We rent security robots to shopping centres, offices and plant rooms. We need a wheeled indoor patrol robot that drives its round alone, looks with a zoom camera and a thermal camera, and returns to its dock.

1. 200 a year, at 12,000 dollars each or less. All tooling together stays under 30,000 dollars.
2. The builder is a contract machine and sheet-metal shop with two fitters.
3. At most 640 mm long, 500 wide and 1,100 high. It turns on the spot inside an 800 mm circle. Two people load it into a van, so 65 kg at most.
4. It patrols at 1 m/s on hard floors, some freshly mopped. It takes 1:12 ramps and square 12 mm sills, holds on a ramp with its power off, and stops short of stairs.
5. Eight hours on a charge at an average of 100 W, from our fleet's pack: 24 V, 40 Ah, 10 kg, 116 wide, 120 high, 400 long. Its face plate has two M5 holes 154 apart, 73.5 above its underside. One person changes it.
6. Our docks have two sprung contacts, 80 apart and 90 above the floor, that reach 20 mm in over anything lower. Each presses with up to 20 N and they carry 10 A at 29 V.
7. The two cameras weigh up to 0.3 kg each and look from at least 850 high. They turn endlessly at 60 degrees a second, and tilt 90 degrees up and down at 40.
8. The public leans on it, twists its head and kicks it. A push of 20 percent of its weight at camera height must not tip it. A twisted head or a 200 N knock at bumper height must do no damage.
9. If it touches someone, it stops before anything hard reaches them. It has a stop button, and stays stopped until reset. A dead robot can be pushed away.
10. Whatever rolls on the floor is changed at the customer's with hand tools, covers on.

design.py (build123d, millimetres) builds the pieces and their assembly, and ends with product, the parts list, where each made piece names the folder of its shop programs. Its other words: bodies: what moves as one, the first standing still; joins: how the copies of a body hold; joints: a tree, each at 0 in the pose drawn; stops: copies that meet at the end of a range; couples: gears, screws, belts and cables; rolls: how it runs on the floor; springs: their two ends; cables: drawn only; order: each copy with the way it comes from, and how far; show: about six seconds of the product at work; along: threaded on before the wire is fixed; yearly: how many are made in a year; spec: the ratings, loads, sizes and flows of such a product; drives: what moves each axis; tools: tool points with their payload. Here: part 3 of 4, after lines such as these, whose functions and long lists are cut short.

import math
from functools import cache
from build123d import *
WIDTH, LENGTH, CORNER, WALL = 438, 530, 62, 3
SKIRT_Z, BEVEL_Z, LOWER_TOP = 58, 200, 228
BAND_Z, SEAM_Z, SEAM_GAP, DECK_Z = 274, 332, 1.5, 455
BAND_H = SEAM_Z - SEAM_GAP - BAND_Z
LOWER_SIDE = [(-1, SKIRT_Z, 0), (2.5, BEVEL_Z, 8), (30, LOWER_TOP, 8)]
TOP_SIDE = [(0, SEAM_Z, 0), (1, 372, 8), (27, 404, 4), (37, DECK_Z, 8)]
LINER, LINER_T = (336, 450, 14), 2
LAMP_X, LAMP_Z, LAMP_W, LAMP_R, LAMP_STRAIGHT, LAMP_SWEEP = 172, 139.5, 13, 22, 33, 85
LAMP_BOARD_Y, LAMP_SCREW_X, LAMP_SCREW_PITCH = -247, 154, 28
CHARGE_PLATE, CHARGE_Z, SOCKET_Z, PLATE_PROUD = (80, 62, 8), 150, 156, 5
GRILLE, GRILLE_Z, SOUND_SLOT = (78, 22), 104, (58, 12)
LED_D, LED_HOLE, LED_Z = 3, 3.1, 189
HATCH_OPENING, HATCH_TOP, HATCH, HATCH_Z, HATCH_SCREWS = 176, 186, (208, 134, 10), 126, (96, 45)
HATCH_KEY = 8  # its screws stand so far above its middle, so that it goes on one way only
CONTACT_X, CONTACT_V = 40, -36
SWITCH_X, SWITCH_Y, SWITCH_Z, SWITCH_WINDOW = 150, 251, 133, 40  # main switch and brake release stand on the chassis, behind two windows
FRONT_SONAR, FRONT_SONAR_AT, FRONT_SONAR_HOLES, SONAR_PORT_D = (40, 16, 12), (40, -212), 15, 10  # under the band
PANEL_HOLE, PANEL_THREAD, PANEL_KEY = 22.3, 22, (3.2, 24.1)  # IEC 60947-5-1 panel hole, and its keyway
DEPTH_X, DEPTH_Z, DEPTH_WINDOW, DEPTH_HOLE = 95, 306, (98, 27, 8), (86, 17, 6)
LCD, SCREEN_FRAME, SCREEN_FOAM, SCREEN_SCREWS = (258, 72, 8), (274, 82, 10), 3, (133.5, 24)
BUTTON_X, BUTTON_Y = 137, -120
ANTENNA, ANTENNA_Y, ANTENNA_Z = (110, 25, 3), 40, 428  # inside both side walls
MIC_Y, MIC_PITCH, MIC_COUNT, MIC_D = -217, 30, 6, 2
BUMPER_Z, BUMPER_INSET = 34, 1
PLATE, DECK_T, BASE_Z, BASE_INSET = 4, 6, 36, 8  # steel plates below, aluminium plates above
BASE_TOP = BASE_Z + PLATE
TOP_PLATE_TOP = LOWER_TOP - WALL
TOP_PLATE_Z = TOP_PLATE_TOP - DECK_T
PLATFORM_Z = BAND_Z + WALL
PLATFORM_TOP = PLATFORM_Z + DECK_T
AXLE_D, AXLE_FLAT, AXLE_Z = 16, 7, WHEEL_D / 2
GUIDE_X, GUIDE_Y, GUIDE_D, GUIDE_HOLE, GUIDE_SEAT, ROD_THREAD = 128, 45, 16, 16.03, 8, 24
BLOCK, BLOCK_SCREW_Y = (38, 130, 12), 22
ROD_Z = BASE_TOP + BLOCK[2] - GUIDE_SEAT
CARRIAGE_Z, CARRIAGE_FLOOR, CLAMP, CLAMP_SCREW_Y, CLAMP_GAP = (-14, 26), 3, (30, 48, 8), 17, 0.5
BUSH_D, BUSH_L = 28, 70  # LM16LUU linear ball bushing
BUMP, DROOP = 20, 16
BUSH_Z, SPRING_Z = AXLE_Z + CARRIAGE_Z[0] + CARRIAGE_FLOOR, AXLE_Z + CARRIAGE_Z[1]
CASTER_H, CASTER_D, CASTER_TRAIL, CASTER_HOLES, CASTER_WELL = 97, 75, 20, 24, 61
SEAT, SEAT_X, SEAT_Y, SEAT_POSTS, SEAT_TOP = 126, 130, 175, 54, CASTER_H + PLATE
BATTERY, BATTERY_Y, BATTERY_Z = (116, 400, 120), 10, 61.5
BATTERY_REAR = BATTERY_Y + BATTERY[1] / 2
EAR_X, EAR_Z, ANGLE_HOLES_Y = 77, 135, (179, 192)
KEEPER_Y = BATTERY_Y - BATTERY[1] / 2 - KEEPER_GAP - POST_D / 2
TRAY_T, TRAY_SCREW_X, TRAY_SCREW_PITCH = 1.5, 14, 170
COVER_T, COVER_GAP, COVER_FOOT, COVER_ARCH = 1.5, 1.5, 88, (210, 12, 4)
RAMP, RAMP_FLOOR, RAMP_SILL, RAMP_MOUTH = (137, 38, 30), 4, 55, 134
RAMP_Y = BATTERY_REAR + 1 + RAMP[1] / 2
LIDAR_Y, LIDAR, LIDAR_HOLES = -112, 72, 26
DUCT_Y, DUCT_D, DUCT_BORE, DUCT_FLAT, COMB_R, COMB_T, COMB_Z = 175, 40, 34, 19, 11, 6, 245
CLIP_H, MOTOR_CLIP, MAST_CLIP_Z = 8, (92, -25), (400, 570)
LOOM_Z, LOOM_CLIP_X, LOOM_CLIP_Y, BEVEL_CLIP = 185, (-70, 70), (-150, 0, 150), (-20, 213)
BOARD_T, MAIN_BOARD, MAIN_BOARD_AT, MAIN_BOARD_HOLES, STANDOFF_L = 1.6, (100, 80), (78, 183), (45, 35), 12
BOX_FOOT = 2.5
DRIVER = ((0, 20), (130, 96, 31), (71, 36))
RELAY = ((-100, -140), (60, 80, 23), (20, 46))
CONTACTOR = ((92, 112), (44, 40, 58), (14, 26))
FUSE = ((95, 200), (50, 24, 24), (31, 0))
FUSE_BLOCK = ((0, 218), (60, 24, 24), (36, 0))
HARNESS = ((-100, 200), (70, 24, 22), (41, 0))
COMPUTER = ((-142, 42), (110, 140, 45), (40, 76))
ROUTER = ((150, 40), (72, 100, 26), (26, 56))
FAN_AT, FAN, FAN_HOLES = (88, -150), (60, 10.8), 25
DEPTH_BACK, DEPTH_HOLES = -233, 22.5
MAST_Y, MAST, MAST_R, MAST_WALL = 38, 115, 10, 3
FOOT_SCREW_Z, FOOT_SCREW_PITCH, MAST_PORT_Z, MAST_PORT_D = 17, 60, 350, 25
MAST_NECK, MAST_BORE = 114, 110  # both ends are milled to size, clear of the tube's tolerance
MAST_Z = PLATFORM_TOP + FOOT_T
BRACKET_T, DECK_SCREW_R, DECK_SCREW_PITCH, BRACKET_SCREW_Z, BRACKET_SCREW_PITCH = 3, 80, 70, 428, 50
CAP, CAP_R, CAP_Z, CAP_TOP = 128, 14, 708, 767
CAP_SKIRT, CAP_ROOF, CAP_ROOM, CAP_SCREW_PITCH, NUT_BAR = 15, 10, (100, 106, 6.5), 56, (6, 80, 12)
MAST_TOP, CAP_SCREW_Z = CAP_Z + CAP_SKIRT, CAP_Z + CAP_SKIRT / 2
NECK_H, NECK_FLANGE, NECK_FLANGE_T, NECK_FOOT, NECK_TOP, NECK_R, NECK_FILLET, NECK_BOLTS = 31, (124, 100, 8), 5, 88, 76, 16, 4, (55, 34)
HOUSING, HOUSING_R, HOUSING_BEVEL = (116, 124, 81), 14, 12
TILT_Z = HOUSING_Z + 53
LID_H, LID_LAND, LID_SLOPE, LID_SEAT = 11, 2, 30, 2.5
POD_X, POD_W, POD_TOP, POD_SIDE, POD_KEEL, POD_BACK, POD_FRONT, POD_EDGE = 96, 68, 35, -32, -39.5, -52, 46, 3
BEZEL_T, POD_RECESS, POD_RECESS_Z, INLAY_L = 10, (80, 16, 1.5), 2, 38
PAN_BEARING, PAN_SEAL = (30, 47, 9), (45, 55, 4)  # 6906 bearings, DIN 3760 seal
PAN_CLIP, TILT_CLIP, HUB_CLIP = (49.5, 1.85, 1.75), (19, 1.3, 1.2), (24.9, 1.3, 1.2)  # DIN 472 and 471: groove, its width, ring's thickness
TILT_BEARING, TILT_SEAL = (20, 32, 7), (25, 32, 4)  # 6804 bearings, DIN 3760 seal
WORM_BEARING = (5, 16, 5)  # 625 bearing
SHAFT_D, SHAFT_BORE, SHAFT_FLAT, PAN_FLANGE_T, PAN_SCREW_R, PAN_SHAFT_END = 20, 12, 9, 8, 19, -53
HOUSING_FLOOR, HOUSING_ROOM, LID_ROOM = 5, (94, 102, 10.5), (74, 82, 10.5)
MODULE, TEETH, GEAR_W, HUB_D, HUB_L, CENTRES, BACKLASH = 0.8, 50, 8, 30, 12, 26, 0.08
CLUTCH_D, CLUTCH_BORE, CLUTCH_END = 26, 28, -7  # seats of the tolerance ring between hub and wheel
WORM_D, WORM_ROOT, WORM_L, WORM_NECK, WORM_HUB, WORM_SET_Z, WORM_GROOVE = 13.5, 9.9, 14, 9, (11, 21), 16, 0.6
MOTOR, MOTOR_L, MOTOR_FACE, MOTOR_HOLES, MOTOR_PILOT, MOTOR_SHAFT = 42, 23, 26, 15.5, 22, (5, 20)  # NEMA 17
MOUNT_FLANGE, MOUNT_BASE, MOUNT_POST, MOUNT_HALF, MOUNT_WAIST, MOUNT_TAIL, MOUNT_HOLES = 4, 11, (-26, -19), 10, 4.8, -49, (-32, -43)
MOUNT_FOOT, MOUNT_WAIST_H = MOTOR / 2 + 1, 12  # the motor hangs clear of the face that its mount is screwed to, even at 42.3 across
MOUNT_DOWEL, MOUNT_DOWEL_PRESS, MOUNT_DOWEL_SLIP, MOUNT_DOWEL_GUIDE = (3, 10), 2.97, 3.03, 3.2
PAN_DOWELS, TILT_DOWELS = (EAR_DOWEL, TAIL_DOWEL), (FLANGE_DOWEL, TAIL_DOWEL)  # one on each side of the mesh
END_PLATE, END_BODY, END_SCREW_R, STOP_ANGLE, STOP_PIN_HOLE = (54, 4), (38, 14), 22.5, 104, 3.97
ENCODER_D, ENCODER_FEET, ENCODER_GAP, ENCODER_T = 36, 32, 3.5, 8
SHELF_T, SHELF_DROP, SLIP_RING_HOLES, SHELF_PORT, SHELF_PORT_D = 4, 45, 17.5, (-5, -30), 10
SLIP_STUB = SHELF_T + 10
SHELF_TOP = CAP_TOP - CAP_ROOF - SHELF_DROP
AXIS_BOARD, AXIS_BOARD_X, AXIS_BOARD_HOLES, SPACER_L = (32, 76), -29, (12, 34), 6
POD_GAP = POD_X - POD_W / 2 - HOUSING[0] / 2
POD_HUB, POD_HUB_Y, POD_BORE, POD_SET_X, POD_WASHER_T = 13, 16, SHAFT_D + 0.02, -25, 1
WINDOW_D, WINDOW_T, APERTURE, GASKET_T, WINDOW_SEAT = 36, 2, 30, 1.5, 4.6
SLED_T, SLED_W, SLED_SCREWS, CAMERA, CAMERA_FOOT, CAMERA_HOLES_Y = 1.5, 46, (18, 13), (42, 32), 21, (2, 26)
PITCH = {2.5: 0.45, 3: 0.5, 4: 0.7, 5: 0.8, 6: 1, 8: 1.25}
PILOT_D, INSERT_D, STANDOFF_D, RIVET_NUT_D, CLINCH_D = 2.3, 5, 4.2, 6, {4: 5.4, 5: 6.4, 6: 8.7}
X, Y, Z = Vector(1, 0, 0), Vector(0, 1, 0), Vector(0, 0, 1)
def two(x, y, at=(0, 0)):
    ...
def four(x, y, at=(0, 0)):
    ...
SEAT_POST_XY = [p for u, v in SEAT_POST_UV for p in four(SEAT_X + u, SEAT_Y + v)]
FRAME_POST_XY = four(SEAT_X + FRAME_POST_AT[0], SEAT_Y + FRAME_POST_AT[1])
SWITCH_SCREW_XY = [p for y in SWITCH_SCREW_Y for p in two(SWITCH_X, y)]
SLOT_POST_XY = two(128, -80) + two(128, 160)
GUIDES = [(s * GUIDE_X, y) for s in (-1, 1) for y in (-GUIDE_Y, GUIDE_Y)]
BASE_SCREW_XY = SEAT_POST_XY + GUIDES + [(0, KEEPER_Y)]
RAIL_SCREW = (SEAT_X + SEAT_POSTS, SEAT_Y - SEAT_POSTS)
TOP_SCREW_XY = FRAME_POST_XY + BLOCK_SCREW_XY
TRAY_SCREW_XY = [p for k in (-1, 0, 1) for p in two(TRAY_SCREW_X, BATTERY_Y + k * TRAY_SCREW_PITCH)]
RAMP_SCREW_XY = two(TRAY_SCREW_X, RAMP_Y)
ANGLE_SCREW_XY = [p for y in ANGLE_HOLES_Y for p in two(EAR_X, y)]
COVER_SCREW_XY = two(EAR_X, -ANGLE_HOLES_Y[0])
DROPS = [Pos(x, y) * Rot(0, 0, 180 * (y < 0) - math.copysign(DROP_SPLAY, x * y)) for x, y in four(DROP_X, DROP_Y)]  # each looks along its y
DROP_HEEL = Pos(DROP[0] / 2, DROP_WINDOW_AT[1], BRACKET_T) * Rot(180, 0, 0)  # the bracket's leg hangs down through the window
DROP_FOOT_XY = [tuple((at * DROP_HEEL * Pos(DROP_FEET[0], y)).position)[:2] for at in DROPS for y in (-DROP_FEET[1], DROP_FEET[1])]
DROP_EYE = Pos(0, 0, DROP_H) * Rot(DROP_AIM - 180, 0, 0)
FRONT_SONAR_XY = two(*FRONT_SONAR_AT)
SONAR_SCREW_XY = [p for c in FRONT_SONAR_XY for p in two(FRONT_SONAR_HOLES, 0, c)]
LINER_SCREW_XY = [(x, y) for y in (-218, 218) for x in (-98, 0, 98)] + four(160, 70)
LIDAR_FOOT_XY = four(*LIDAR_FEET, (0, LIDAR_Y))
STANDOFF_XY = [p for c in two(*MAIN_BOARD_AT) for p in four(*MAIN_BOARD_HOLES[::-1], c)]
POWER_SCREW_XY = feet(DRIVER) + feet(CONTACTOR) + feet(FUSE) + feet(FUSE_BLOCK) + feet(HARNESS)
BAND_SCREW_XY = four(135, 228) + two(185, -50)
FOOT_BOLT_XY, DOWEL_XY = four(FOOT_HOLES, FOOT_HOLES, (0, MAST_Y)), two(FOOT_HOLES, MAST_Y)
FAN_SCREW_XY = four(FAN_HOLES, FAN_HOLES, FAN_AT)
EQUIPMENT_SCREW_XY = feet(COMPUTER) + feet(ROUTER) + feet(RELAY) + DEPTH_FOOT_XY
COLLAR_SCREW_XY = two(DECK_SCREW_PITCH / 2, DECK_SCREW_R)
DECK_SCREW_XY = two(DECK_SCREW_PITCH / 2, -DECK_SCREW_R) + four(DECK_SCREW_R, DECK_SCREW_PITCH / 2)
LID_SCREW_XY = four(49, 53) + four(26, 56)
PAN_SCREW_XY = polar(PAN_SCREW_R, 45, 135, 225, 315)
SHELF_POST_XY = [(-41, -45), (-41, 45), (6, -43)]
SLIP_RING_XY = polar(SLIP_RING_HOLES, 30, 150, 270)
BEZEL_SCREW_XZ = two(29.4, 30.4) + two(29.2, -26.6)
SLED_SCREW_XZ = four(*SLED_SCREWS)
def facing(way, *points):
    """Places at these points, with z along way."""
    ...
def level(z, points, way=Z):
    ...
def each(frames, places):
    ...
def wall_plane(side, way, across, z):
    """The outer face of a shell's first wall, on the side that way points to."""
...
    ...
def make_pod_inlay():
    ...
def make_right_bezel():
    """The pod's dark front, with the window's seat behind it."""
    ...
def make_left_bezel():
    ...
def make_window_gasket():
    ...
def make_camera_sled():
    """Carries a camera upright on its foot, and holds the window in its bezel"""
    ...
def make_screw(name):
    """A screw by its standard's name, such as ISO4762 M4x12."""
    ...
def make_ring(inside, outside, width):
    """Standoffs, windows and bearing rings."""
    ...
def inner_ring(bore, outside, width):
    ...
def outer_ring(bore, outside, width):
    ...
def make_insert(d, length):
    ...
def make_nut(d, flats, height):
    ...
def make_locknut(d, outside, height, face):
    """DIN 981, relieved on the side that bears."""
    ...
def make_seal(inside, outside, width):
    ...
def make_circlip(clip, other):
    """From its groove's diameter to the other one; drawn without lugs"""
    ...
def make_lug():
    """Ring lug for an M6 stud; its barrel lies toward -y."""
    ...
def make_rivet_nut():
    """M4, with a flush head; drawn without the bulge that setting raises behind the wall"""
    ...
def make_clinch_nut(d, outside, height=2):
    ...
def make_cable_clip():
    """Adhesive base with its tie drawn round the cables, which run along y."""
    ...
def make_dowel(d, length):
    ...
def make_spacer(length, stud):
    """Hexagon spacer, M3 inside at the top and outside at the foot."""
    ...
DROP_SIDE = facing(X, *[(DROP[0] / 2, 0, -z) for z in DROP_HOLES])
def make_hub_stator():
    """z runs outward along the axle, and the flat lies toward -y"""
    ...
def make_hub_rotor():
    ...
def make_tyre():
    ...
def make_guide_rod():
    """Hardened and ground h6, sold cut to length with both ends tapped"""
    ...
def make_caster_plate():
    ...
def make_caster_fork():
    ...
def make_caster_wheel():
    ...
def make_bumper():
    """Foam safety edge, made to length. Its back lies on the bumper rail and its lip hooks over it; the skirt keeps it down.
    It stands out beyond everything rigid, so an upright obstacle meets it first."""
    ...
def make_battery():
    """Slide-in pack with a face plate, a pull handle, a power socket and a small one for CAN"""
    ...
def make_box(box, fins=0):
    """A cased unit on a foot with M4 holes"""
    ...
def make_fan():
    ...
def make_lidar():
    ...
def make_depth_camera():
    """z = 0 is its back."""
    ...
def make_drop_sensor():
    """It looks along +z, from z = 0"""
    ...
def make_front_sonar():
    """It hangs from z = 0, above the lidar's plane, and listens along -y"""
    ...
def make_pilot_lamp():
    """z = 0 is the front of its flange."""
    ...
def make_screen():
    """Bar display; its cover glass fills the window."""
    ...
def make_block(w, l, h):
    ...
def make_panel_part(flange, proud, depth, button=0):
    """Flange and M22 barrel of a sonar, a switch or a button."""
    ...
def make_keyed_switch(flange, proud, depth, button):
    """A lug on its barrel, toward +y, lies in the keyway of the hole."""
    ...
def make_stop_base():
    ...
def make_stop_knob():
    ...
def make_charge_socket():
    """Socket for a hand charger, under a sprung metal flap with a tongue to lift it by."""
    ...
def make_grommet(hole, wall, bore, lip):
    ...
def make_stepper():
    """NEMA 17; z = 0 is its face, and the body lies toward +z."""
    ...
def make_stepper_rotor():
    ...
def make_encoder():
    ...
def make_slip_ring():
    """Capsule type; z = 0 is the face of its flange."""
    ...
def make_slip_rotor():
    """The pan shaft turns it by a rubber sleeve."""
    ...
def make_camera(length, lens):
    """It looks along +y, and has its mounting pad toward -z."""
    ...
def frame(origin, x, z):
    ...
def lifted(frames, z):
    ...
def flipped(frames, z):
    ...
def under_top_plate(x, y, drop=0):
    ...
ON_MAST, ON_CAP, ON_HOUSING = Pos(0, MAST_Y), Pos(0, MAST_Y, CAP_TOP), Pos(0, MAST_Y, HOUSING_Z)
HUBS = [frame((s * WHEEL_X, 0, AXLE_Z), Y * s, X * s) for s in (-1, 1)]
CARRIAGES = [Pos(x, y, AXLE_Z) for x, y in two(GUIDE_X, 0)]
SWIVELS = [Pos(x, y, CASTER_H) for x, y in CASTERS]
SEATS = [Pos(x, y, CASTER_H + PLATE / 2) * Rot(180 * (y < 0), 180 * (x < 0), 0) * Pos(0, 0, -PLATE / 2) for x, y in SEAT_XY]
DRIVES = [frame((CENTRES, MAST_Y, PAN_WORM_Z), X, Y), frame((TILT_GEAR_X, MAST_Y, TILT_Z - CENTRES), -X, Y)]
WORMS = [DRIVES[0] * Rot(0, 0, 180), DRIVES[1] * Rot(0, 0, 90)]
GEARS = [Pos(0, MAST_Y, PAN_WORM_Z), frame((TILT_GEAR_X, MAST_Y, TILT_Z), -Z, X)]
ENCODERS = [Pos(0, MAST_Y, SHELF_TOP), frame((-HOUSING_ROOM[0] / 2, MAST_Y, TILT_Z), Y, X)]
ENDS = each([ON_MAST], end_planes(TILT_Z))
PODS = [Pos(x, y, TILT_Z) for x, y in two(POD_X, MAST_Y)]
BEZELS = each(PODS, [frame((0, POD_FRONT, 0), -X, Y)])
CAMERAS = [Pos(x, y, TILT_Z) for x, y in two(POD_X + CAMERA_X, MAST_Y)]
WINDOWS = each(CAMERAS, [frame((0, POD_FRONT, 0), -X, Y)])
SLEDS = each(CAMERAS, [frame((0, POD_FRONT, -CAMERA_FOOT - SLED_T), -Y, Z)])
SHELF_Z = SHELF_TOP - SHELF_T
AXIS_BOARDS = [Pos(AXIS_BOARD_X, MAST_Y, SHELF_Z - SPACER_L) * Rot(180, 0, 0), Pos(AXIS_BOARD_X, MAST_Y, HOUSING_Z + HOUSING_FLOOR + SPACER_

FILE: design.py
MAIN_BOARDS = [Pos(x, y, PLATFORM_Z + STANDOFF_L) * Rot(0, 0, math.copysign(90, x)) for x, y in two(*MAIN_BOARD_AT)]
LAMP_BOARDS = [frame((s * LAMP_BOARD_X, LAMP_BOARD_Y + BOARD_T, LAMP_Z), X * s, -Y) for s in (-1, 1)]
BUTTONS = [Pos(x, y, DECK_Z) for x, y in two(BUTTON_X, BUTTON_Y)]
SONARS, SCREEN_AT, HATCH_AT = [p.location for p in SONAR_PLANES], [SCREEN_PLANE.location], [HATCH_PLANE.location]
CHARGE_AT = [lower_wall(-Y, 0, CHARGE_Z).location]
SOCKET_AT = each(CHARGE_AT, [Pos(0, SOCKET_Z - CHARGE_Z, PLATE_PROUD)])
SWITCHES = [frame((x, y, SWITCH_Z), -X, Y) for x, y in two(SWITCH_X, SWITCH_Y)]
ANTENNAS = [wall_plane(TOP_SIDE[2:], way, ANTENNA_Y, ANTENNA_Z).offset(-WALL).location for way in (-X, X)]
CONTACTS = each(HATCH_AT, [Pos(u, v, WALL) for u, v in two(CONTACT_X, CONTACT_V)])
STUDS = flipped(CONTACTS, -WALL - CONTACT_BOSS)
LUGS = lifted(STUDS, CONTACT_WASHER_T + CONTACT_NUT_T)
DROP_STANDS = each([Pos(0, 0, PLATFORM_TOP)], DROPS)
DROP_EYES = each(DROP_STANDS, [DROP_EYE])
LOOM_WALLS = [lower_wall(-Y, x, LOOM_Z) for x in LOOM_CLIP_X] + [lower_wall(-X, y, LOOM_Z) for y in LOOM_CLIP_Y] + [wall_plane(LOWER_SIDE[1:], Y, *BEVEL_CLIP)]
LOOM_CLIPS = each(flipped([wall.location for wall in LOOM_WALLS], -WALL), [Rot(0, 0, 90)])
TABS = [(-Y, 0), (Y, 0)] + [(way, y) for way in (-X, X) for y in (-110, 110)]
DECK_BRACKETS = [ON_MAST * q * frame((MAST / 2, 0, DECK_Z - WALL), X, -Z) for q in QUARTERS]
MAST_INSIDE = MAST_Y + MAST / 2 - MAST_WALL
ORIGIN = [Pos(0, 0, 0)]

AT = {
    "Base plate": [Pos(0, 0, BASE_Z)],
    "Bumper rail": [Pos(0, 0, BUMPER_Z) * q for q in QUARTERS[::2]],
    "Seat post": level(BASE_TOP, SEAT_POST_XY),
    "Base screw": level(BASE_Z, BASE_SCREW_XY, -Z),
    "Caster seat": SEATS,
    "Skirt rail": [Pos(0, 0, SEAT_TOP) * q for q in QUARTERS[::2]],
    "Seat screw": level(SEAT_TOP, [p for p in SEAT_POST_XY if p not in four(*RAIL_SCREW)]) + level(SEAT_TOP + PLATE, four(*RAIL_SCREW)),
    "Caster plate": SWIVELS,
    "Caster fork": SWIVELS,
    "Caster wheel": each(SWIVELS, facing(X, (0, CASTER_TRAIL, CASTER_D / 2 - CASTER_H))),
    "Caster screw": each(SWIVELS, level(-3, four(CASTER_HOLES, CASTER_HOLES), -Z)),
    "Caster nut": each(SWIVELS, level(PLATE, four(CASTER_HOLES, CASTER_HOLES))),

    "Frame post": level(SEAT_TOP, FRAME_POST_XY),
    "Frame post screw": level(CASTER_H, FRAME_POST_XY, -Z),
    "Battery tray": [Pos(0, BATTERY_Y, BASE_TOP)],
    "Tray screw": level(BASE_TOP + TRAY_T, TRAY_SCREW_XY),
    "Battery cover": [Pos(0, BATTERY_Y, SEAT_TOP)],
    "Cover screw": level(SEAT_TOP + COVER_T, COVER_SCREW_XY),
    "Battery guide": [Pos(0, RAMP_Y, BASE_TOP)],
    "Battery guide screw": level(BASE_TOP + RAMP_FLOOR, RAMP_SCREW_XY),
    "Battery angle": [frame((x, y, SEAT_TOP + COVER_T), -Y, Z) for x, y in two(EAR_X, BATTERY_REAR)],
    "Battery nut": level(EAR_Z, two(EAR_X, BATTERY_REAR - BRACKET_T), -Y),
    "Battery keeper": [Pos(0, KEEPER_Y, BASE_TOP)],
    "Angle screw": level(SEAT_TOP + COVER_T + BRACKET_T, ANGLE_SCREW_XY),
    "Battery": [Pos(0, BATTERY_Y, BATTERY_Z)],
    "Battery screw": level(EAR_Z, two(EAR_X, BATTERY_REAR + 2), Y),
    "Bumper": [Rot(0, 0, 0), Rot(0, 0, 180)],
    "Guide foot": [q * Pos(GUIDE_X, 0, BASE_TOP) for q in QUARTERS[2::-2]],
    "Guide rod": level(ROD_Z, GUIDES),
    "Guide block": [under_top_plate(x, y) for x, y in two(GUIDE_X, 0)],
    "Rod screw": level(TOP_PLATE_Z, GUIDES),
    "Stop ring": level(BASE_TOP + BLOCK[2], GUIDES) + level(BUSH_Z + BUSH_L + BUMP, GUIDES),
    "Carriage": CARRIAGES,
    "Linear bushing": level(BUSH_Z, GUIDES),
    "Spring": level(SPRING_Z, GUIDES),
    "Stop sleeve": level(TOP_PLATE_Z - BLOCK[2], GUIDES),
    "Axle clamp": lifted(CARRIAGES, -AXLE_FLAT - CLAMP[2]),
    "Clamp screw": each(CARRIAGES, level(-AXLE_FLAT - CLAMP[2], [(0, -CLAMP_SCREW_Y), (0, CLAMP_SCREW_Y)], -Z)),
    "Hub stator": HUBS,
    "Hub rotor": HUBS,
    "Tyre": HUBS,
    "Top plate": [Pos(0, 0, TOP_PLATE_Z)],
    "Top plate screw": level(TOP_PLATE_TOP, TOP_SCREW_XY),
    "Board standoff": level(PLATFORM_Z, STANDOFF_XY),
    "Power board": MAIN_BOARDS[:1],
    "Control board": MAIN_BOARDS[1:],
    "Board screw": each(MAIN_BOARDS, level(BOARD_T, four(*MAIN_BOARD_HOLES))),
    "Motor driver": [under_top_plate(*DRIVER[0])],
    "Safety relay": [Pos(*RELAY[0], PLATFORM_TOP)],
    "Contactor": [under_top_plate(*CONTACTOR[0])],
    "Fuse": [under_top_plate(*FUSE[0])],
    "Fuse block": [under_top_plate(*FUSE_BLOCK[0])],
    "Harness socket": [under_top_plate(*HARNESS[0])],
    "Power part screw": level(TOP_PLATE_Z - BOX_FOOT, POWER_SCREW_XY, -Z),
    "Lidar plate": [Pos(0, LIDAR_Y, PLATFORM_TOP)],
    "Lidar": [Pos(0, LIDAR_Y, PLATFORM_TOP) * Rot(0, 180, 0)],
    "Lidar screw": level(PLATFORM_TOP + BRACKET_T, four(LIDAR_HOLES, LIDAR_HOLES, (0, LIDAR_Y))),
    "Slot post": level(TOP_PLATE_TOP, SLOT_POST_XY),
    "Slot post screw": level(TOP_PLATE_Z, SLOT_POST_XY, -Z),
    "Cable duct": [Pos(0, DUCT_Y, TOP_PLATE_TOP)],
    "Cable comb": [Pos(0, DUCT_Y, COMB_Z)],
    "Cable clip": [under_top_plate(*p) for p in two(*MOTOR_CLIP)] + [frame((0, MAST_INSIDE, z), X, -Y) for z in MAST_CLIP_Z] + LOOM_CLIPS,
    "Lower shell": ORIGIN,
    "Left lens": ORIGIN,
    "Right lens": ORIGIN,
    "Lamp board": LAMP_BOARDS,
    "Lamp screw": each(LAMP_BOARDS, level(0, LAMP_BOARD_HOLES, -Z)),
    "Charge plate": CHARGE_AT,
    "Charge socket": SOCKET_AT,
    "Grille": [lower_wall(-Y, 0, GRILLE_Z).location],
    "Speaker": [lower_wall(-Y, 0, GRILLE_Z).offset(-WALL).location],
    "Pilot lamp": [square_to(lower_wall(-Y, 0, LED_Z)).offset(-WALL - 0.05).location],
    "Sonar": SONARS,
    "Panel nut": flipped(SONARS, -WALL) + flipped(SOCKET_AT, -PLATE_PROUD - WALL) + flipped(BUTTONS + [RESET_PLANE.location], -WALL) + flipped(SWITCHES, -BOX_FOOT),
    "Hatch block": each(HATCH_AT, [Pos(u, v, -WALL) for u, v in two(HATCH_SCREWS[0], HATCH_KEY)]),
    "Hatch insert": lifted(HATCH_SCREW_AT, -WALL),
    "Hatch": HATCH_AT,
    "Hatch screw": lifted(HATCH_SCREW_AT, WALL),
    "Charge contact": CONTACTS,
    "Contact washer": STUDS,
    "Contact nut": lifted(STUDS, CONTACT_WASHER_T) + lifted(LUGS, LUG_T),
    "Contact lug": LUGS,
    "Switch bracket": [frame((x, y, SEAT_TOP), -Y, Z) for x, y in two(SWITCH_X, SWITCH_Y)],
    "Switch bracket screw": level(SEAT_TOP + BOX_FOOT, SWITCH_SCREW_XY),
    "Brake release": SWITCHES[:1],
    "Main switch": SWITCHES[1:],
    "Slot liner": [Pos(0, 0, LOWER_TOP)],
    "Liner screw": level(LOWER_TOP + LINER_T, LINER_SCREW_XY),
    "Platform": [Pos(0, 0, PLATFORM_Z)],
    "Platform screw": level(PLATFORM_TOP, SLOT_POST_XY),
    "Band": [UPSIDE_DOWN],
    "Band screw": level(BAND_Z, BAND_SCREW_XY, -Z),
    "Front sonar": level(BAND_Z, FRONT_SONAR_XY),
    "Sonar grommet": level(PLATFORM_TOP, FRONT_SONAR_XY),
    "Sonar screw": level(BAND_Z - FRONT_SONAR[2], SONAR_SCREW_XY, -Z),
    "Drop bracket": each(DROP_STANDS, [DROP_HEEL]),
    "Drop sensor": DROP_EYES,
    "Drop sensor screw": lifted(each(DROP_EYES, DROP_SIDE), BRACKET_T),
    "Seam tab": [band_wall(way, across, BAND_Z + BAND_H).offset(-WALL).location for way, across in TABS],
    "Depth window": [band_wall(-Y, DEPTH_X, DEPTH_Z).location],
    "Depth bracket": [frame((DEPTH_X, DEPTH_BACK, PLATFORM_TOP), Y, Z)],
    "Depth camera": [frame((DEPTH_X, DEPTH_BACK, DEPTH_Z), X, -Y)],
    "Depth camera screw": level(DEPTH_Z, two(DEPTH_HOLES, DEPTH_BACK + BOX_FOOT, (DEPTH_X, 0)), Y),
    "Computer": [Pos(*COMPUTER[0], PLATFORM_TOP)],
    "Router": [Pos(*ROUTER[0], PLATFORM_TOP)],
    "Equipment screw": level(PLATFORM_TOP + BOX_FOOT, EQUIPMENT_SCREW_XY) + level(PLATFORM_TOP + BRACKET_T, DROP_FOOT_XY + LIDAR_FOOT_XY),
    "Fan": [Pos(*FAN_AT, PLATFORM_TOP)],
    "Fan screw": level(PLATFORM_TOP + FAN[1], FAN_SCREW_XY),
    "Mast foot": [Pos(0, MAST_Y, PLATFORM_TOP)],
    "Foot dowel": level(PLATFORM_Z, DOWEL_XY),
    "Foot bolt": level(PLATFORM_Z, FOOT_BOLT_XY, -Z),
    "Mast": [Pos(0, MAST_Y, MAST_Z)],
    "Mast screw": each([ON_MAST], round_mast(MAST / 2, FOOT_SCREW_PITCH, MAST_Z + FOOT_SCREW_Z)),
    "Mast grommet": facing(Y, (0, MAST_Y + MAST / 2, MAST_PORT_Z)),
    "Rivet nut": each([ON_MAST], round_mast(MAST / 2, BRACKET_SCREW_PITCH, BRACKET_SCREW_Z) + PROP_AT),
    "Deck bracket": DECK_BRACKETS,
    "Deck nut": each(DECK_BRACKETS, level(BRACKET_T, DECK_NUT_XY)),
    "Deck bracket screw": each([ON_MAST], round_mast(MAST / 2 + BRACKET_T, BRACKET_SCREW_PITCH, BRACKET_SCREW_Z)),
    "Nut bar": [frame((s * (MAST / 2 - MAST_WALL), MAST_Y, CAP_SCREW_Z), Y, X * -s) for s in (-1, 1)],
    "Nut bar screw": each([ON_MAST], on_sides(MAST_NECK / 2, [0], CAP_SCREW_Z)),
    "Top shell": ORIGIN,
    "Deck screw": each([ON_MAST], level(DECK_Z, DECK_SCREW_XY)),
    "Screen frame": lifted(SCREEN_AT, -WALL),
    "Screen gasket": lifted(SCREEN_AT, -WALL),
    "Screen": lifted(SCREEN_AT, LCD[2] - WALL - SCREEN_FRAME[2]),
    "Screen back": flipped(SCREEN_AT, -WALL - SCREEN_FRAME[2]),
    "Screen screw": each(SCREEN_AT, level(-WALL - SCREEN_FRAME[2] - 2, four(*SCREEN_SCREWS), -Z)),
    "Microphone array": [Pos(0, MIC_Y + 2, DECK_Z - WALL)],
    "Power button": BUTTONS[:1],
    "Reset button": [RESET_PLANE.location],
    "Antenna": ANTENNAS,
    "Stop button": BUTTONS[1:],
    "Stop knob": BUTTONS[1:],
    "Collar": [Pos(0, MAST_Y, DECK_Z)],
    "Collar screw": each([ON_MAST], level(DECK_Z + 4, COLLAR_SCREW_XY)),
    "Cap": [ON_CAP],
    "Cap screw": each([ON_MAST], on_sides(CAP / 2, CAP_SCREW_Y, CAP_SCREW_Z)),
    "Neck": [ON_CAP],
    "Neck bolt": each([ON_CAP], level(NECK_FLANGE_T, four(*NECK_BOLTS))),
    "Pan bearing outer": [ON_CAP, ON_CAP * Pos(0, 0, PAN_BEARING[2] + PAN_CLIP[2])],
    "Pan bearing inner": [ON_CAP, ON_CAP * Pos(0, 0, PAN_BEARING[2] + PAN_CLIP[2])],
    "Pan circlip": lifted([ON_CAP], PAN_BEARING[2]),
    "Pan spacer": lifted([ON_CAP], PAN_BEARING[2]),
    "Pan seal": lifted([ON_CAP], NECK_H - PAN_SEAL[2] - 0.5),
    "Pan shaft": [ON_CAP],
    "Pan locknut": flipped([ON_CAP], 0),
    "Wheel hub": GEARS,
    "Tolerance ring": lifted(GEARS, 0.5 - GEAR_W / 2),
    "Worm wheel": GEARS,
    "Hub circlip": flipped(GEARS, -GEAR_W / 2),
    "Wheel set screw": each(GEARS, facing(-X, (-SHAFT_FLAT - 5, 0, (GEAR_W + HUB_L) / 2))),
    "Worm mount": DRIVES,
    "Mount dowel": [mount * at for mount, dowels in zip(DRIVES, (PAN_DOWELS, TILT_DOWELS)) for at in facing(-Y, *[(x, MOUNT_DOWEL[1] / 2 - MOUNT_FOOT, z) for x, z in dowels])],
    "Mount screw": each(DRIVES[:1], facing(Y, *[(0, MOUNT_BASE - MOUNT_FOOT, z) for z in MOUNT_HOLES])),
    "Short mount screw": each(DRIVES[1:], facing(Y, *[(0, MOUNT_BASE - MOUNT_FOOT, z) for z in MOUNT_HOLES])),
    "Worm bearing outer": lifted(DRIVES, WORM_NUT_Z),
    "Worm bearing inner": lifted(DRIVES, WORM_NUT_Z),
    "Worm": WORMS,
    "Worm nut": flipped(WORMS, WORM_NUT_Z),
    "Worm set screw": each(WORMS, facing(X, (6, 0, WORM_SET_Z))),
    "Stepper": lifted(DRIVES, MOTOR_FACE),
    "Stepper rotor": lifted(WORMS, MOTOR_FACE),
    "Stepper screw": each(DRIVES, level(MOTOR_FACE - MOUNT_FLANGE, four(MOTOR_HOLES, MOTOR_HOLES), -Z)),
    "Shelf spacer": each([ON_CAP], level(-CAP_ROOF, SHELF_POST_XY, -Z)),
    "Pan shelf": [Pos(0, MAST_Y, SHELF_Z)],
    "Shelf grommet": each([ON_MAST], level(SHELF_TOP, [SHELF_PORT])),
    "Shelf screw": each([ON_MAST], level(SHELF_Z, SHELF_POST_XY + two(ENCODER_FEET, 0), -Z)),
    "Encoder": ENCODERS,
    "Encoder rotor": lifted(ENCODERS, ENCODER_GAP),
    "Encoder screw": each(ENDS[:1], [Pos(*p) for p in two(ENCODER_FEET, 0)]),
    "Slip ring": [Pos(0, MAST_Y, SHELF_Z)],
    "Slip ring rotor": [Pos(0, MAST_Y, SHELF_Z)],
    "Drive sleeve": [Pos(0, MAST_Y, SHELF_Z + SLIP_STUB - 7.5)],
    "Slip ring screw": each([ON_MAST], level(SHELF_Z - 2.5, SLIP_RING_XY, -Z)),
    "Board spacer": each(AXIS_BOARDS, level(-SPACER_L, four(*AXIS_BOARD_HOLES))),
    "Axis board": AXIS_BOARDS,
    "Axis board screw": each(AXIS_BOARDS, level(BOARD_T, four(*AXIS_BOARD_HOLES))),
    "Housing": [ON_HOUSING],
    "Housing screw": each([ON_HOUSING], level(HOUSING_FLOOR, PAN_SCREW_XY)),
    "Lid": lifted([ON_HOUSING], HOUSING[2]),
    "Lid screw": each([ON_HOUSING], level(HOUSING[2] + LID_SEAT, LID_SCREW_XY)),
    "Tilt shaft": [frame((0, MAST_Y, TILT_Z), Z, X)],
    "Tilt circlip": lifted(ENDS[:1], END_SHOULDER - TILT_CLIP[2]),
    "End plate": ENDS,
    "End plate screw": each(ENDS, [Pos(*p) for p in END_SUNK_XY]),
    "Stop screw": each(ENDS, [Pos(*p) for p in END_STOP_XY]),
    "Tilt bearing outer": lifted(ENDS, END_SHOULDER),
    "Tilt bearing inner": lifted(ENDS, END_SHOULDER),
    "Tilt seal": lifted(ENDS, END_SHOULDER + TILT_BEARING[2] + 0.5),
    "Seal spacer": lifted(ENDS, END_SHOULDER + TILT_BEARING[2]),
    "Pod shim": lifted(ENDS, POD_GAP - POD_WASHER_T),
    "Left pod": PODS[:1],
    "Right pod": PODS[1:],
    "Stop pin": each(ENDS, [Pos(END_SCREW_R, 0, 1)]),
    "Pod set screw": facing(Y, *[(x, MAST_Y + y, TILT_Z) for x, y in two(POD_X + POD_SET_X, SHAFT_FLAT + 6)]),
    "Pod inlay": [p * frame((s * (POD_W / 2 - POD_RECESS[2]), POD_FRONT - 2.3 - INLAY_L / 2, POD_RECESS_Z), Y, X * s) for p, s in zip(PODS, (-1, 1))],
    "Left bezel": BEZELS[:1],
    "Right bezel": BEZELS[1:],
    "Bezel screw": each(BEZELS, level(BEZEL_T - 4, BEZEL_SCREW_XZ)),
    "Window gasket": each(WINDOWS, [Pos(0, 0, (WINDOW_SEAT + WINDOW_T) / 2), Pos(0, 0, (WINDOW_SEAT - WINDOW_T) / 2 - GASKET_T)]),
    "Germanium window": lifted(WINDOWS[:1], (WINDOW_SEAT - WINDOW_T) / 2),
    "Glass window": lifted(WINDOWS[1:], (WINDOW_SEAT - WINDOW_T) / 2),
    "Camera sled": SLEDS,
    "Sled screw": each(WINDOWS, level(-SLED_T, SLED_SCREW_XZ, -Z)),
    "Thermal imager": CAMERAS[:1],
    "Zoom camera": CAMERAS[1:],
    "Camera screw": each(SLEDS, level(0, [(POD_FRONT - y, 0) for y in CAMERA_HOLES_Y], -Z)),
}

# Set screws, the worms' nuts, the pan locknut, and the screws of the chassis go in with medium threadlocker
SCREWS = {
    "Base screw": "ISO7380 M6x16", "Seat screw": "ISO4762 M6x16", "Caster screw": "ISO7380 M6x12", "Frame post screw": "ISO7380 M6x16",
    "Tray screw": "ISO7380 M4x6", "Angle screw": "ISO4762 M4x10", "Battery screw": "ISO4762 M5x8", "Drop sensor screw": "ISO10642 M3x8",
    "Clamp screw": "ISO4762 M6x20", "Top plate screw": "ISO7380 M6x16", "Board screw": "ISO4762 M3x6", "Power part screw": "ISO4762 M4x8",
    "Lidar screw": "ISO4762 M3x8", "Slot post screw": "ISO4762 M6x16", "Lamp screw": "TAPPING 2.9x9.5", "Hatch screw": "ISO7380 M4x12",
    "Liner screw": "ISO7380 M4x10", "Platform screw": "ISO4762 M6x16", "Band screw": "ISO7380 M4x8", "Depth camera screw": "ISO4762 M3x6",
    "Equipment screw": "ISO4762 M4x8", "Fan screw": "ISO7380 M4x16", "Foot bolt": "ISO7380 M8x16", "Mast screw": "ISO7380 M5x12",
    "Deck bracket screw": "ISO7380 M4x12", "Nut bar screw": "ISO10642 M3x8", "Deck screw": "ISO7380 M4x10", "Screen screw": "TAPPING 2.9x9.5",
    "Collar screw": "ISO7380 M4x12", "Cap screw": "ISO10642 M4x14", "Neck bolt": "ISO4762 M6x16", "Wheel set screw": "ISO4026 M4x5",
    "Mount screw": "ISO4762 M4x20", "Short mount screw": "ISO4762 M4x16", "Worm set screw": "ISO4026 M3x4", "Stepper screw": "ISO7380 M3x8",
    "Shelf screw": "ISO4762 M3x8", "Encoder screw": "ISO10642 M3x16", "Slip ring screw": "ISO4762 M3x6", "Axis board screw": "ISO4762 M3x6",
    "Housing screw": "ISO10642 M4x12", "Lid screw": "ISO4762 M3x8", "End plate screw": "ISO10642 M3x10", "Stop screw": "ISO4762 M3x10",
    "Bezel screw": "ISO4762 M2.5x12", "Sled screw": "ISO7380 M3x6", "Camera screw": "ISO7380 M3x6", "Pod set screw": "ISO4026 M4x6",
    "Rod screw": "ISO7380 M6x25", "Cover screw": "ISO7380 M4x6", "Battery guide screw": "ISO7380 M4x8", "Sonar screw": "ISO7380 M3x20",
    "Switch bracket screw": "ISO7380 M4x6",
}

# Plugs on the boards, in each board's own x and y
# Plugs that are alike on one board carry the same nets or the same 12 V
POWER_PLUGS = {"feed": (8, 29), "dock": (28.5, 32), "charger": (34, -33), "head": (-10, 33), "stop": (-23, 33), "control": (-42, 0),
               "computer": (-19, -33.5), "screen": (-8, -33), "fan": (-0.5, -33), "lidar": (7, -33), "router": (14.5, -33), "cameras": (22, -33)}
CONTROL_PLUGS = {"supply": (43, 0), "shell": (22, 33), "driver": (-2, 33), "computer": (-14, 33), "battery": (-26, 33), "sensors": (-43, 10), "relay": (-43, -10)}
AXIS_PLUGS = {"bus": (0, -33), "onward": (0, -26), "encoder": (0, 26), "motor": (0, 33)}
LAMP_PLUG, FEED_PEGS = (-9, 0), (8, -3.2)


if __name__ == "__main__":
    assembly = Compound(children=[
        *[at * make_base_plate() for at in AT["Base plate"]],  # Base plate
        *[at * make_bumper_rail() for at in AT["Bumper rail"]],  # Bumper rail
        *[at * make_seat_post() for at in AT["Seat post"]],  # Seat post
        *[at * make_screw(SCREWS["Base screw"]) for at in AT["Base screw"]],  # Base screw
        *[at * make_caster_seat() for at in AT["Caster seat"]],  # Caster seat
        *[at * make_skirt_rail() for at in AT["Skirt rail"]],  # Skirt rail
        *[at * make_screw(SCREWS["Seat screw"]) for at in AT["Seat screw"]],  # Seat screw
        *[at * make_caster_plate() for at in AT["Caster plate"]],  # Caster plate
        *[at * make_caster_fork() for at in AT["Caster fork"]],  # Caster fork
        *[at * make_caster_wheel() for at in AT["Caster wheel"]],  # Caster wheel
        *[at * make_screw(SCREWS["Caster screw"]) for at in AT["Caster screw"]],  # Caster screw
        *[at * make_clinch_nut(6, 11, 4) for at in AT["Caster nut"]],  # Caster nut
        *[at * make_frame_post() for at in AT["Frame post"]],  # Frame post
        *[at * make_screw(SCREWS["Frame post screw"]) for at in AT["Frame post screw"]],  # Frame post screw
        *[at * make_battery_tray() for at in AT["Battery tray"]],  # Battery tray
        *[at * make_screw(SCREWS["Tray screw"]) for at in AT["Tray screw"]],  # Tray screw
        *[at * make_battery_cover() for at in AT["Battery cover"]],  # Battery cover
        *[at * make_screw(SCREWS["Cover screw"]) for at in AT["Cover screw"]],  # Cover screw
        *[at * make_battery_guide() for at in AT["Battery guide"]],  # Battery guide
        *[at * make_screw(SCREWS["Battery guide screw"]) for at in AT["Battery guide screw"]],  # Battery guide screw
        *[at * make_battery_angle() for at in AT["Battery angle"]],  # Battery angle
        *[at * make_clinch_nut(5, 8.7) for at in AT["Battery nut"]],  # Battery nut
        *[at * make_battery_keeper() for at in AT["Battery keeper"]],  # Battery keeper
        *[at * make_screw(SCREWS["Angle screw"]) for at in AT["Angle screw"]],  # Angle screw
        *[at * make_battery() for at in AT["Battery"]],  # Battery
        *[at * make_screw(SCREWS["Battery screw"]) for at in AT["Battery screw"]],  # Battery screw
        *[at * make_bumper() for at in AT["Bumper"]],  # Bumper
        *[at * make_guide_foot() for at in AT["Guide foot"]],  # Guide foot
        *[at * make_guide_rod() for at in AT["Guide rod"]],  # Guide rod
        *[at * make_guide_block() for at in AT["Guide block"]],  # Guide block
        *[at * make_screw(SCREWS["Rod screw"]) for at in AT["Rod screw"]],  # Rod screw
        *[at * make_stop_ring() for at in AT["Stop ring"]],  # Stop ring
        *[at * make_carriage() for at in AT["Carriage"]],  # Carriage
        *[at * make_ring(GUIDE_D + 0.04, BUSH_D, BUSH_L) for at in AT["Linear bushing"]],  # Linear bushing
        *[at * make_spring() for at in AT["Spring"]],  # Spring
        *[at * make_stop_sleeve() for at in AT["Stop sleeve"]],  # Stop sleeve
        *[at * make_axle_clamp() for at in AT["Axle clamp"]],  # Axle clamp
        *[at * make_screw(SCREWS["Clamp screw"]) for at in AT["Clamp screw"]],  # Clamp screw
        *[at * make_hub_stator() for at in AT["Hub stator"]],  # Hub stator
        *[at * make_hub_rotor() for at in AT["Hub rotor"]],  # Hub rotor
        *[at * make_tyre() for at in AT["Tyre"]],  # Tyre
        *[at * make_top_plate() for at in AT["Top plate"]],  # Top plate
        *[at * make_screw(SCREWS["Top plate screw"]) for at in AT["Top plate screw"]],  # Top plate screw
        *[at * make_ring(3, STANDOFF_D, STANDOFF_L) for at in AT["Board standoff"]],  # Board standoff
        *[at * make_power_board() for at in AT["Power board"]],  # Power board
        *[at * make_control_board() for at in AT["Control board"]],  # Control board
        *[at * make_screw(SCREWS["Board screw"]) for at in AT["Board screw"]],  # Board screw
        *[at * make_box(DRIVER, 12) for at in AT["Motor driver"]],  # Motor driver
        *[at * make_box(RELAY) for at in AT["Safety relay"]],  # Safety relay
        *[at * make_box(CONTACTOR) for at in AT["Contactor"]],  # Contactor
        *[at * make_box(FUSE) for at in AT["Fuse"]],  # Fuse
        *[at * make_box(FUSE_BLOCK) for at in AT["Fuse block"]],  # Fuse block
        *[at * make_box(HARNESS) for at in AT["Harness socket"]],  # Harness socket
        *[at * make_screw(SCREWS["Power part screw"]) for at in AT["Power part screw"]],  # Power part screw
        *[at * make_lidar_plate() for at in AT["Lidar plate"]],  # Lidar plate
        *[at * make_lidar() for at in AT["Lidar"]],  # Lidar
        *[at * make_screw(SCREWS["Lidar screw"]) for at in AT["Lidar screw"]],  # Lidar screw
        *[at * make_slot_post() for at in AT["Slot post"]],  # Slot post
        *[at * make_screw(SCREWS["Slot post screw"]) for at in AT["Slot post screw"]],  # Slot post screw
        *[at * make_cable_duct() for at in AT["Cable duct"]],  # Cable duct
        *[at * make_cable_comb() for at in AT["Cable comb"]],  # Cable comb

        *[at * make_cable_clip() for at in AT["Cable clip"]],  # Cable clip
        *[at * make_lower_shell() for at in AT["Lower shell"]],  # Lower shell
        *[at * make_left_lens() for at in AT["Left lens"]],  # Left lens
        *[at * make_right_lens() for at in AT["Right lens"]],  # Right lens
        *[at * make_lamp_board() for at in AT["Lamp board"]],  # Lamp board
        *[at * make_screw(SCREWS["Lamp screw"]) for at in AT["Lamp screw"]],  # Lamp screw
        *[at * make_charge_plate() for at in AT["Charge plate"]],  # Charge plate
        *[at * make_charge_socket() for at in AT["Charge socket"]],  # Charge socket
        *[at * make_grille() for at in AT["Grille"]],  # Grille
        *[at * make_block(70, 20, 14) for at in AT["Speaker"]],  # Speaker
        *[at * make_pilot_lamp() for at in AT["Pilot lamp"]],  # Pilot lamp
        *[at * make_panel_part(26, 1.5, 22, 14) for at in AT["Sonar"]],  # Sonar
        *[at * make_nut(PANEL_THREAD, 26, 3) for at in AT["Panel nut"]],  # Panel nut
        *[at * make_hatch_block() for at in AT["Hatch block"]],  # Hatch block
        *[at * make_insert(4, 6) for at in AT["Hatch insert"]],  # Hatch insert
        *[at * make_hatch() for at in AT["Hatch"]],  # Hatch
        *[at * make_screw(SCREWS["Hatch screw"]) for at in AT["Hatch screw"]],  # Hatch screw
        *[at * make_charge_contact() for at in AT["Charge contact"]],  # Charge contact
        *[at * make_ring(6.4, 18, CONTACT_WASHER_T) for at in AT["Contact washer"]],  # Contact washer
        *[at * make_nut(6, 10, CONTACT_NUT_T) for at in AT["Contact nut"]],  # Contact nut
        *[at * make_lug() for at in AT["Contact lug"]],  # Contact lug
        *[at * make_switch_bracket() for at in AT["Switch bracket"]],  # Switch bracket
        *[at * make_screw(SCREWS["Switch bracket screw"]) for at in AT["Switch bracket screw"]],  # Switch bracket screw
        *[at * make_keyed_switch(32, 7, 38, 16) for at in AT["Main switch"]],  # Main switch
        *[at * make_keyed_switch(28, 6, 38, 12) for at in AT["Brake release"]],  # Brake release
        *[at * make_slot_liner() for at in AT["Slot liner"]],  # Slot liner
        *[at * make_screw(SCREWS["Liner screw"]) for at in AT["Liner screw"]],  # Liner screw
        *[at * make_platform() for at in AT["Platform"]],  # Platform
        *[at * make_screw(SCREWS["Platform screw"]) for at in AT["Platform screw"]],  # Platform screw
        *[at * make_band() for at in AT["Band"]],  # Band
        *[at * make_screw(SCREWS["Band screw"]) for at in AT["Band screw"]],  # Band screw
        *[at * make_front_sonar() for at in AT["Front sonar"]],  # Front sonar
        *[at * make_grommet(SONAR_PORT_D, DECK_T, 7, 1) for at in AT["Sonar grommet"]],  # Sonar grommet
        *[at * make_screw(SCREWS["Sonar screw"]) for at in AT["Sonar screw"]],  # Sonar screw
        *[at * make_drop_bracket() for at in AT["Drop bracket"]],  # Drop bracket
        *[at * make_drop_sensor() for at in AT["Drop sensor"]],  # Drop sensor
        *[at * make_screw(SCREWS["Drop sensor screw"]) for at in AT["Drop sensor screw"]],  # Drop sensor screw
        *[at * make_seam_tab() for at in AT["Seam tab"]],  # Seam tab
        *[at * make_depth_window() for at in AT["Depth window"]],  # Depth window
        *[at * make_depth_bracket() for at in AT["Depth bracket"]],  # Depth bracket
        *[at * make_depth_camera() for at in AT["Depth camera"]],  # Depth camera
        *[at * make_screw(SCREWS["Depth camera screw"]) for at in AT["Depth camera screw"]],  # Depth camera screw
        *[at * make_box(COMPUTER, 10) for at in AT["Computer"]],  # Computer
        *[at * make_box(ROUTER) for at in AT["Router"]],  # Router
        *[at * make_screw(SCREWS["Equipment screw"]) for at in AT["Equipment screw"]],  # Equipment screw
        *[at * make_fan() for at in AT["Fan"]],  # Fan
        *[at * make_screw(SCREWS["Fan screw"]) for at in AT["Fan screw"]],  # Fan screw
        *[at * make_mast_foot() for at in AT["Mast foot"]],  # Mast foot
        *[at * make_dowel(6, 12) for at in AT["Foot dowel"]],  # Foot dowel
        *[at * make_screw(SCREWS["Foot bolt"]) for at in AT["Foot bolt"]],  # Foot bolt
        *[at * make_mast() for at in AT["Mast"]],  # Mast
        *[at * make_screw(SCREWS["Mast screw"]) for at in AT["Mast screw"]],  # Mast screw
        *[at * make_grommet(MAST_PORT_D, MAST_WALL, 18, 1.5) for at in AT["Mast grommet"]],  # Mast grommet
        *[at * make_rivet_nut() for at in AT["Rivet nut"]],  # Rivet nut
        *[at * make_deck_bracket() for at in AT["Deck bracket"]],  # Deck bracket
        *[at * make_clinch_nut(4, 7.9) for at in AT["Deck nut"]],  # Deck nut
        *[at * make_screw(SCREWS["Deck bracket screw"]) for at in AT["Deck bracket screw"]],  # Deck bracket screw
        *[at * make_nut_bar() for at in AT["Nut bar"]],  # Nut bar
        *[at * make_screw(SCREWS["Nut bar screw"]) for at in AT["Nut bar screw"]],  # Nut bar screw
        *[at * make_top_shell() for at in AT["Top shell"]],  # Top shell
        *[at * make_screw(SCREWS["Deck screw"]) for at in AT["Deck screw"]],  # Deck screw
        *[at * make_screen_frame() for at in AT["Screen frame"]],  # Screen frame
        *[at * make_screen_gasket() for at in AT["Screen gasket"]],  # Screen gasket
        *[at * make_screen() for at in AT["Screen"]],  # Screen
        *[at * make_screen_back() for at in AT["Screen back"]],  # Screen back
        *[at * make_screw(SCREWS["Screen screw"]) for at in AT["Screen screw"]],  # Screen screw
        *[at * make_block(170, 12, 4) for at in AT["Microphone array"]],  # Microphone array
        *[at * make_panel_part(25, 1.8, 30, 15) for at in AT["Power button"]],  # Power button
        *[at * make_panel_part(25, 1.8, 30, 15) for at in AT["Reset button"]],  # Reset button
        *[at * make_block(*ANTENNA) for at in AT["Antenna"]],  # Antenna
        *[at * make_stop_base() for at in AT["Stop button"]],  # Stop button
        *[at * make_stop_knob() for at in AT["Stop knob"]],  # Stop knob
        *[at * make_collar() for at in AT["Collar"]],  # Collar
        *[at * make_screw(SCREWS["Collar screw"]) for at in AT["Collar screw"]],  # Collar screw
        *[at * make_cap() for at in AT["Cap"]],  # Cap
        *[at * make_screw(SCREWS["Cap screw"]) for at in AT["Cap screw"]],  # Cap screw
        *[at * make_neck() for at in AT["Neck"]],  # Neck
        *[at * make_screw(SCREWS["Neck bolt"]) for at in AT["Neck bolt"]],  # Neck bolt
        *[at * outer_ring(*PAN_BEARING) for at in AT["Pan bearing outer"]],  # Pan bearing outer
        *[at * inner_ring(*PAN_BEARING) for at in AT["Pan bearing inner"]],  # Pan bearing inner
        *[at * make_circlip(PAN_CLIP, 42) for at in AT["Pan circlip"]],  # Pan circlip
        *[at * make_pan_spacer() for at in AT["Pan spacer"]],  # Pan spacer
        *[at * make_seal(*PAN_SEAL) for at in AT["Pan seal"]],  # Pan seal
        *[at * make_pan_shaft() for at in AT["Pan shaft"]],  # Pan shaft
        *[at * make_locknut(PAN_BEARING[0], 45, 7, 35) for at in AT["Pan locknut"]],  # Pan locknut
        *[at * make_wheel_hub() for at in AT["Wheel hub"]],  # Wheel hub
        *[at * make_ring(CLUTCH_D - 0.08, CLUTCH_BORE + 0.08, GEAR_W - 1) for at in AT["Tolerance ring"]],  # Tolerance ring
        *[at * make_worm_wheel() for at in AT["Worm wheel"]],  # Worm wheel
        *[at * make_circlip(HUB_CLIP, 31) for at in AT["Hub circlip"]],  # Hub circlip
        *[at * make_screw(SCREWS["Wheel set screw"]) for at in AT["Wheel set screw"]],  # Wheel set screw
        *[at * make_worm_mount() for at in AT["Worm mount"]],  # Worm mount
        *[at * make_dowel(*MOUNT_DOWEL) for at in AT["Mount dowel"]],  # Mount dowel
        *[at * make_screw(SCREWS["Mount screw"]) for at in AT["Mount screw"]],  # Mount screw
        *[at * make_screw(SCREWS["Short mount screw"]) for at in AT["Short mount screw"]],  # Short mount screw
        *[at * outer_ring(*WORM_BEARING) for at in AT["Worm bearing outer"]],  # Worm bearing outer
        *[at * inner_ring(*WORM_BEARING) for at in AT["Worm bearing inner"]],  # Worm bearing inner
        *[at * make_worm() for at in AT["Worm"]],  # Worm
        *[at * make_nut(4, 7, 3.2) for at in AT["Worm nut"]],  # Worm nut
        *[at * make_screw(SCREWS["Worm set screw"]) for at in AT["Worm set screw"]],  # Worm set screw
        *[at * make_stepper() for at in AT["Stepper"]],  # Stepper
        *[at * make_stepper_rotor() for at in AT["Stepper rotor"]],  # Stepper rotor
        *[at * make_screw(SCREWS["Stepper screw"]) for at in AT["Stepper screw"]],  # Stepper screw
        *[at * make_spacer(SHELF_DROP, 5) for at in AT["Shelf spacer"]],  # Shelf spacer
        *[at * make_pan_shelf() for at in AT["Pan shelf"]],  # Pan shelf
        *[at * make_grommet(SHELF_PORT_D, SHELF_T, 7, 1) for at in AT["Shelf grommet"]],  # Shelf grommet
        *[at * make_screw(SCREWS["Shelf screw"]) for at in AT["Shelf screw"]],  # Shelf screw
        *[at * make_encoder() for at in AT["Encoder"]],  # Encoder
        *[at * make_ring(SHAFT_D + 0.05, 25, ENCODER_T) for at in AT["Encoder rotor"]],  # Encoder rotor
        *[at * make_screw(SCREWS["Encoder screw"]) for at in AT["Encoder screw"]],  # Encoder screw
        *[at * make_slip_ring() for at in AT["Slip ring"]],  # Slip ring
        *[at * make_slip_rotor() for at in AT["Slip ring rotor"]],  # Slip ring rotor
        *[at * make_ring(7.5, SHAFT_BORE + 0.5, 7) for at in AT["Drive sleeve"]],  # Drive sleeve
        *[at * make_screw(SCREWS["Slip ring screw"]) for at in AT["Slip ring screw"]],  # Slip ring screw
        *[at * make_spacer(SPACER_L, 4) for at in AT["Board spacer"]],  # Board spacer
        *[at * make_axis_board() for at in AT["Axis board"]],  # Axis board
        *[at * make_screw(SCREWS["Axis board screw"]) for at in AT["Axis board screw"]],  # Axis board screw
        *[at * make_housing() for at in AT["Housing"]],  # Housing
        *[at * make_screw(SCREWS["Housing screw"]) for at in AT["Housing screw"]],  # Housing screw
        *[at * make_lid() for at in AT["Lid"]],  # Lid
        *[at * make_screw(SCREWS["Lid screw"]) for at in AT["Lid screw"]],  # Lid screw
        *[at * make_tilt_shaft() for at in AT["Tilt shaft"]],  # Tilt shaft
        *[at * make_circlip(TILT_CLIP, 23.6) for at in AT["Tilt circlip"]],  # Tilt circlip
        *[at * make_end_plate() for at in AT["End plate"]],  # End plate
        *[at * make_screw(SCREWS["End plate screw"]) for at in AT["End plate screw"]],  # End plate screw
        *[at * make_screw(SCREWS["Stop screw"]) for at in AT["Stop screw"]],  # Stop screw
        *[at * outer_ring(*TILT_BEARING) for at in AT["Tilt bearing outer"]],  # Tilt bearing outer
        *[at * inner_ring(*TILT_BEARING) for at in AT["Tilt bearing inner"]],  # Tilt bearing inner
        *[at * make_seal(*TILT_SEAL) for at in AT["Tilt seal"]],  # Tilt seal
        *[at * make_seal_spacer() for at in AT["Seal spacer"]],  # Seal spacer
        *[at * make_ring(SHAFT_D + 0.1, 28, POD_WASHER_T) for at in AT["Pod shim"]],  # Pod shim
        *[at * make_left_pod() for at in AT["Left pod"]],  # Left pod
        *[at * make_right_pod() for at in AT["Right pod"]],  # Right pod
        *[at * make_dowel(4, 8) for at in AT["Stop pin"]],  # Stop pin
        *[at * make_screw(SCREWS["Pod set screw"]) for at in AT["Pod set screw"]],  # Pod set screw
        *[at * make_pod_inlay() for at in AT["Pod inlay"]],  # Pod inlay
        *[at * make_left_bezel() for at in AT["Left bezel"]],  # Left bezel
        *[at * make_right_bezel() for at in AT["Right bezel"]],  # Right bezel
        *[at * make_screw(SCREWS["Bezel screw"]) for at in AT["Bezel screw"]],  # Bezel screw
        *[at * make_window_gasket() for at in AT["Window gasket"]],  # Window gasket
        *[at * make_ring(0, WINDOW_D, WINDOW_T) for at in AT["Germanium window"]],  # Germanium window
        *[at * make_ring(0, WINDOW_D, WINDOW_T) for at in AT["Glass window"]],  # Glass window
        *[at * make_camera_sled() for at in AT["Camera sled"]],  # Camera sled
        *[at * make_screw(SCREWS["Sled screw"]) for at in AT["Sled screw"]],  # Sled screw
        *[at * make_camera(50, 22) for at in AT["Thermal imager"]],  # Thermal imager
        *[at * make_camera(64, 28) for at in AT["Zoom camera"]],  # Zoom camera
        *[at * make_screw(SCREWS["Camera screw"]) for at in AT["Camera screw"]],  # Camera screw
    ])


# ================================================================ The product
def copies(name, *numbers):
    return [f"{name}-{n}" for n in numbers or range(1, len(AT[name]) + 1)]


def all_of(*names):
    return [c for name in names for c in copies(name)]


def nth(n, *names):
    return [f"{name}-{n}" for name in names]


def place(copy):
    name, n = copy.rsplit("-", 1)
    return AT[name][int(n) - 1]


def rounded(v):
    return [round(c, 3) + 0.0 for c in v]


def outward(copy):
    return Plane(place(copy)).z_dir


def put(what, way=None, travel=None):
    step = {"put": what if isinstance(what, list) else [what]}
    return step if way is None else {**step, "from": rounded(way), "travel": travel}


def fit(names, travel, sense=1):
    """Copies that come in along their own z; those that come the same way share a step."""
    ways = {}
    for copy in names:
        ways.setdefault(tuple(rounded(outward(copy) * sense)), []).append(copy)
    return [put(what, way, travel) for way, what in ways.items()]


def drive(name, *numbers):
    return fit(copies(name, *numbers), float(SCREWS[name].split("x")[1]) + 2)


def group(name, *steps):
    return {"group": name, "steps": [s for step in steps for s in (step if isinstance(step, list) else [step])]}


def span(n, count):
    return range((n - 1) * count + 1, n * count + 1)


def female(d, places, depth, pitch=None):
    return [{"male": False, "d": d, "pitch": pitch or PITCH[d], "from": rounded(at.position), "to": rounded((at * Pos(0, 0, -depth)).position)} for at in places]


def male(d, pitch, z0, z1):
    return [{"male": True, "d": d, "pitch": pitch, "from": [0, 0, z0], "to": [0, 0, z1]}]


def made(material, finish, **more):
    return {"material": material, "finish": finish, **more}


def bought(name, finish, material, grams, **more):
    return {"bought": name, "finish": finish, "material": material, "grams": grams, **more}


AL, SHEET_AL, STEEL, STAINLESS = "aluminium 6061-T6", "aluminium 5052-H32", "mild steel S235", "stainless steel 303"
WHITE, WHITE_PAINT, BLACK, ALLOY = "#e4d5cb plastic", "#e4d5cb paint", "black plastic", "aluminium"
HUB_MOTOR = "brushless hub motor 24 V 200 W, 4.5:1, spring-applied brake 24 V 5 Nm, 170 mm solid tyre, Hall sensors and 1024-line encoder, IP54"
CASTER = f"swivel castor 75 mm, {CASTER_TRAIL} mm offset, polyurethane, ball race, 60 kg"
STEPPER = "stepper motor NEMA 17, 42 x 23, 0.17 Nm, 1 A"
ENCODER = "absolute encoder with a magnet ring to bond on a 20 mm shaft, 14 bit, 3.3 V"
SLIP_RING = "capsule slip ring 22 mm, 18 ways 2 A, with two channels of 100 Mbit Ethernet"
STOP = "emergency stop button 22 mm, twist release, 2 NC contacts 24 V 6 A"
BUTTON = "flush metal push button 22 mm, 1 NO contact 24 V 2 A"
BARREL = male(PANEL_THREAD, 1, 0, -14)

PIECES = {
    "Lower shell": made("ABS", WHITE), "Band": made("ABS", WHITE), "Top shell": made("ABS", WHITE), "Slot liner": made("ABS", BLACK),
    "Collar": made("PA12", "black paint"), "Left lens": made("PETG", "#b4c8ff plastic"), "Right lens": made("PETG", "#b4c8ff plastic"),
    "Charge plate": made("PA12", WHITE_PAINT), "Grille": made("PA12", WHITE_PAINT), "Hatch": made("PA12", WHITE_PAINT),
    "Hatch block": made("PA12", "white plastic"), "Seam tab": made("PA12", "white plastic"), "Depth window": made("acrylic", "#9a8c78 plastic"),
    "Screen frame": made("PA12", BLACK), "Screen gasket": made("foam", "black rubber"), "Screen back": made(SHEET_AL, ALLOY),
    "Base plate": made(STEEL, "black paint"), "Caster seat": made(STEEL, "zinc steel"), "Seat post": made(AL, ALLOY), "Frame post": made(AL, ALLOY),
    "Slot post": made(AL, "black aluminium"), "Top plate": made(SHEET_AL, ALLOY), "Platform": made(SHEET_AL, ALLOY), "Cable duct": made("acetal (POM)", BLACK),
    "Guide block": made(AL, ALLOY), "Guide foot": made(AL, ALLOY), "Carriage": made(AL, ALLOY), "Axle clamp": made("structural steel S355", "zinc steel"),
    "Battery cover": made(SHEET_AL, ALLOY), "Stop sleeve": made("acetal (POM)", "white plastic"), "Stop ring": made("rubber NBR", "black rubber"),
    "Spring": made("spring steel", "blackened steel"), "Battery tray": made("galvanised steel DX51D", "zinc steel"), "Battery angle": made(STEEL, "zinc steel"),
    "Depth bracket": made(SHEET_AL, ALLOY), "Charge contact": made("brass C360", "nickel", threads=male(6, 1, -6, -CONTACT_STUD)),
    "Skirt rail": made(STEEL, "zinc steel"), "Battery keeper": made(AL, ALLOY), "Cable comb": made("rubber EPDM", "black rubber"),
    "Wheel hub": made(STAINLESS, "stainless steel"), "Pan spacer": made(STAINLESS, "stainless steel"),
    "Lamp board": made("FR4", "white plastic"), "Power board": made("FR4", "green plastic"), "Control board": made("FR4", "green plastic"), "Axis board": made("FR4", "green plastic"),
    "Mast foot": made(AL, ALLOY), "Mast": made("aluminium 6063-T6", WHITE_PAINT), "Deck bracket": made(SHEET_AL, ALLOY), "Nut bar": made(STEEL, "zinc steel"),
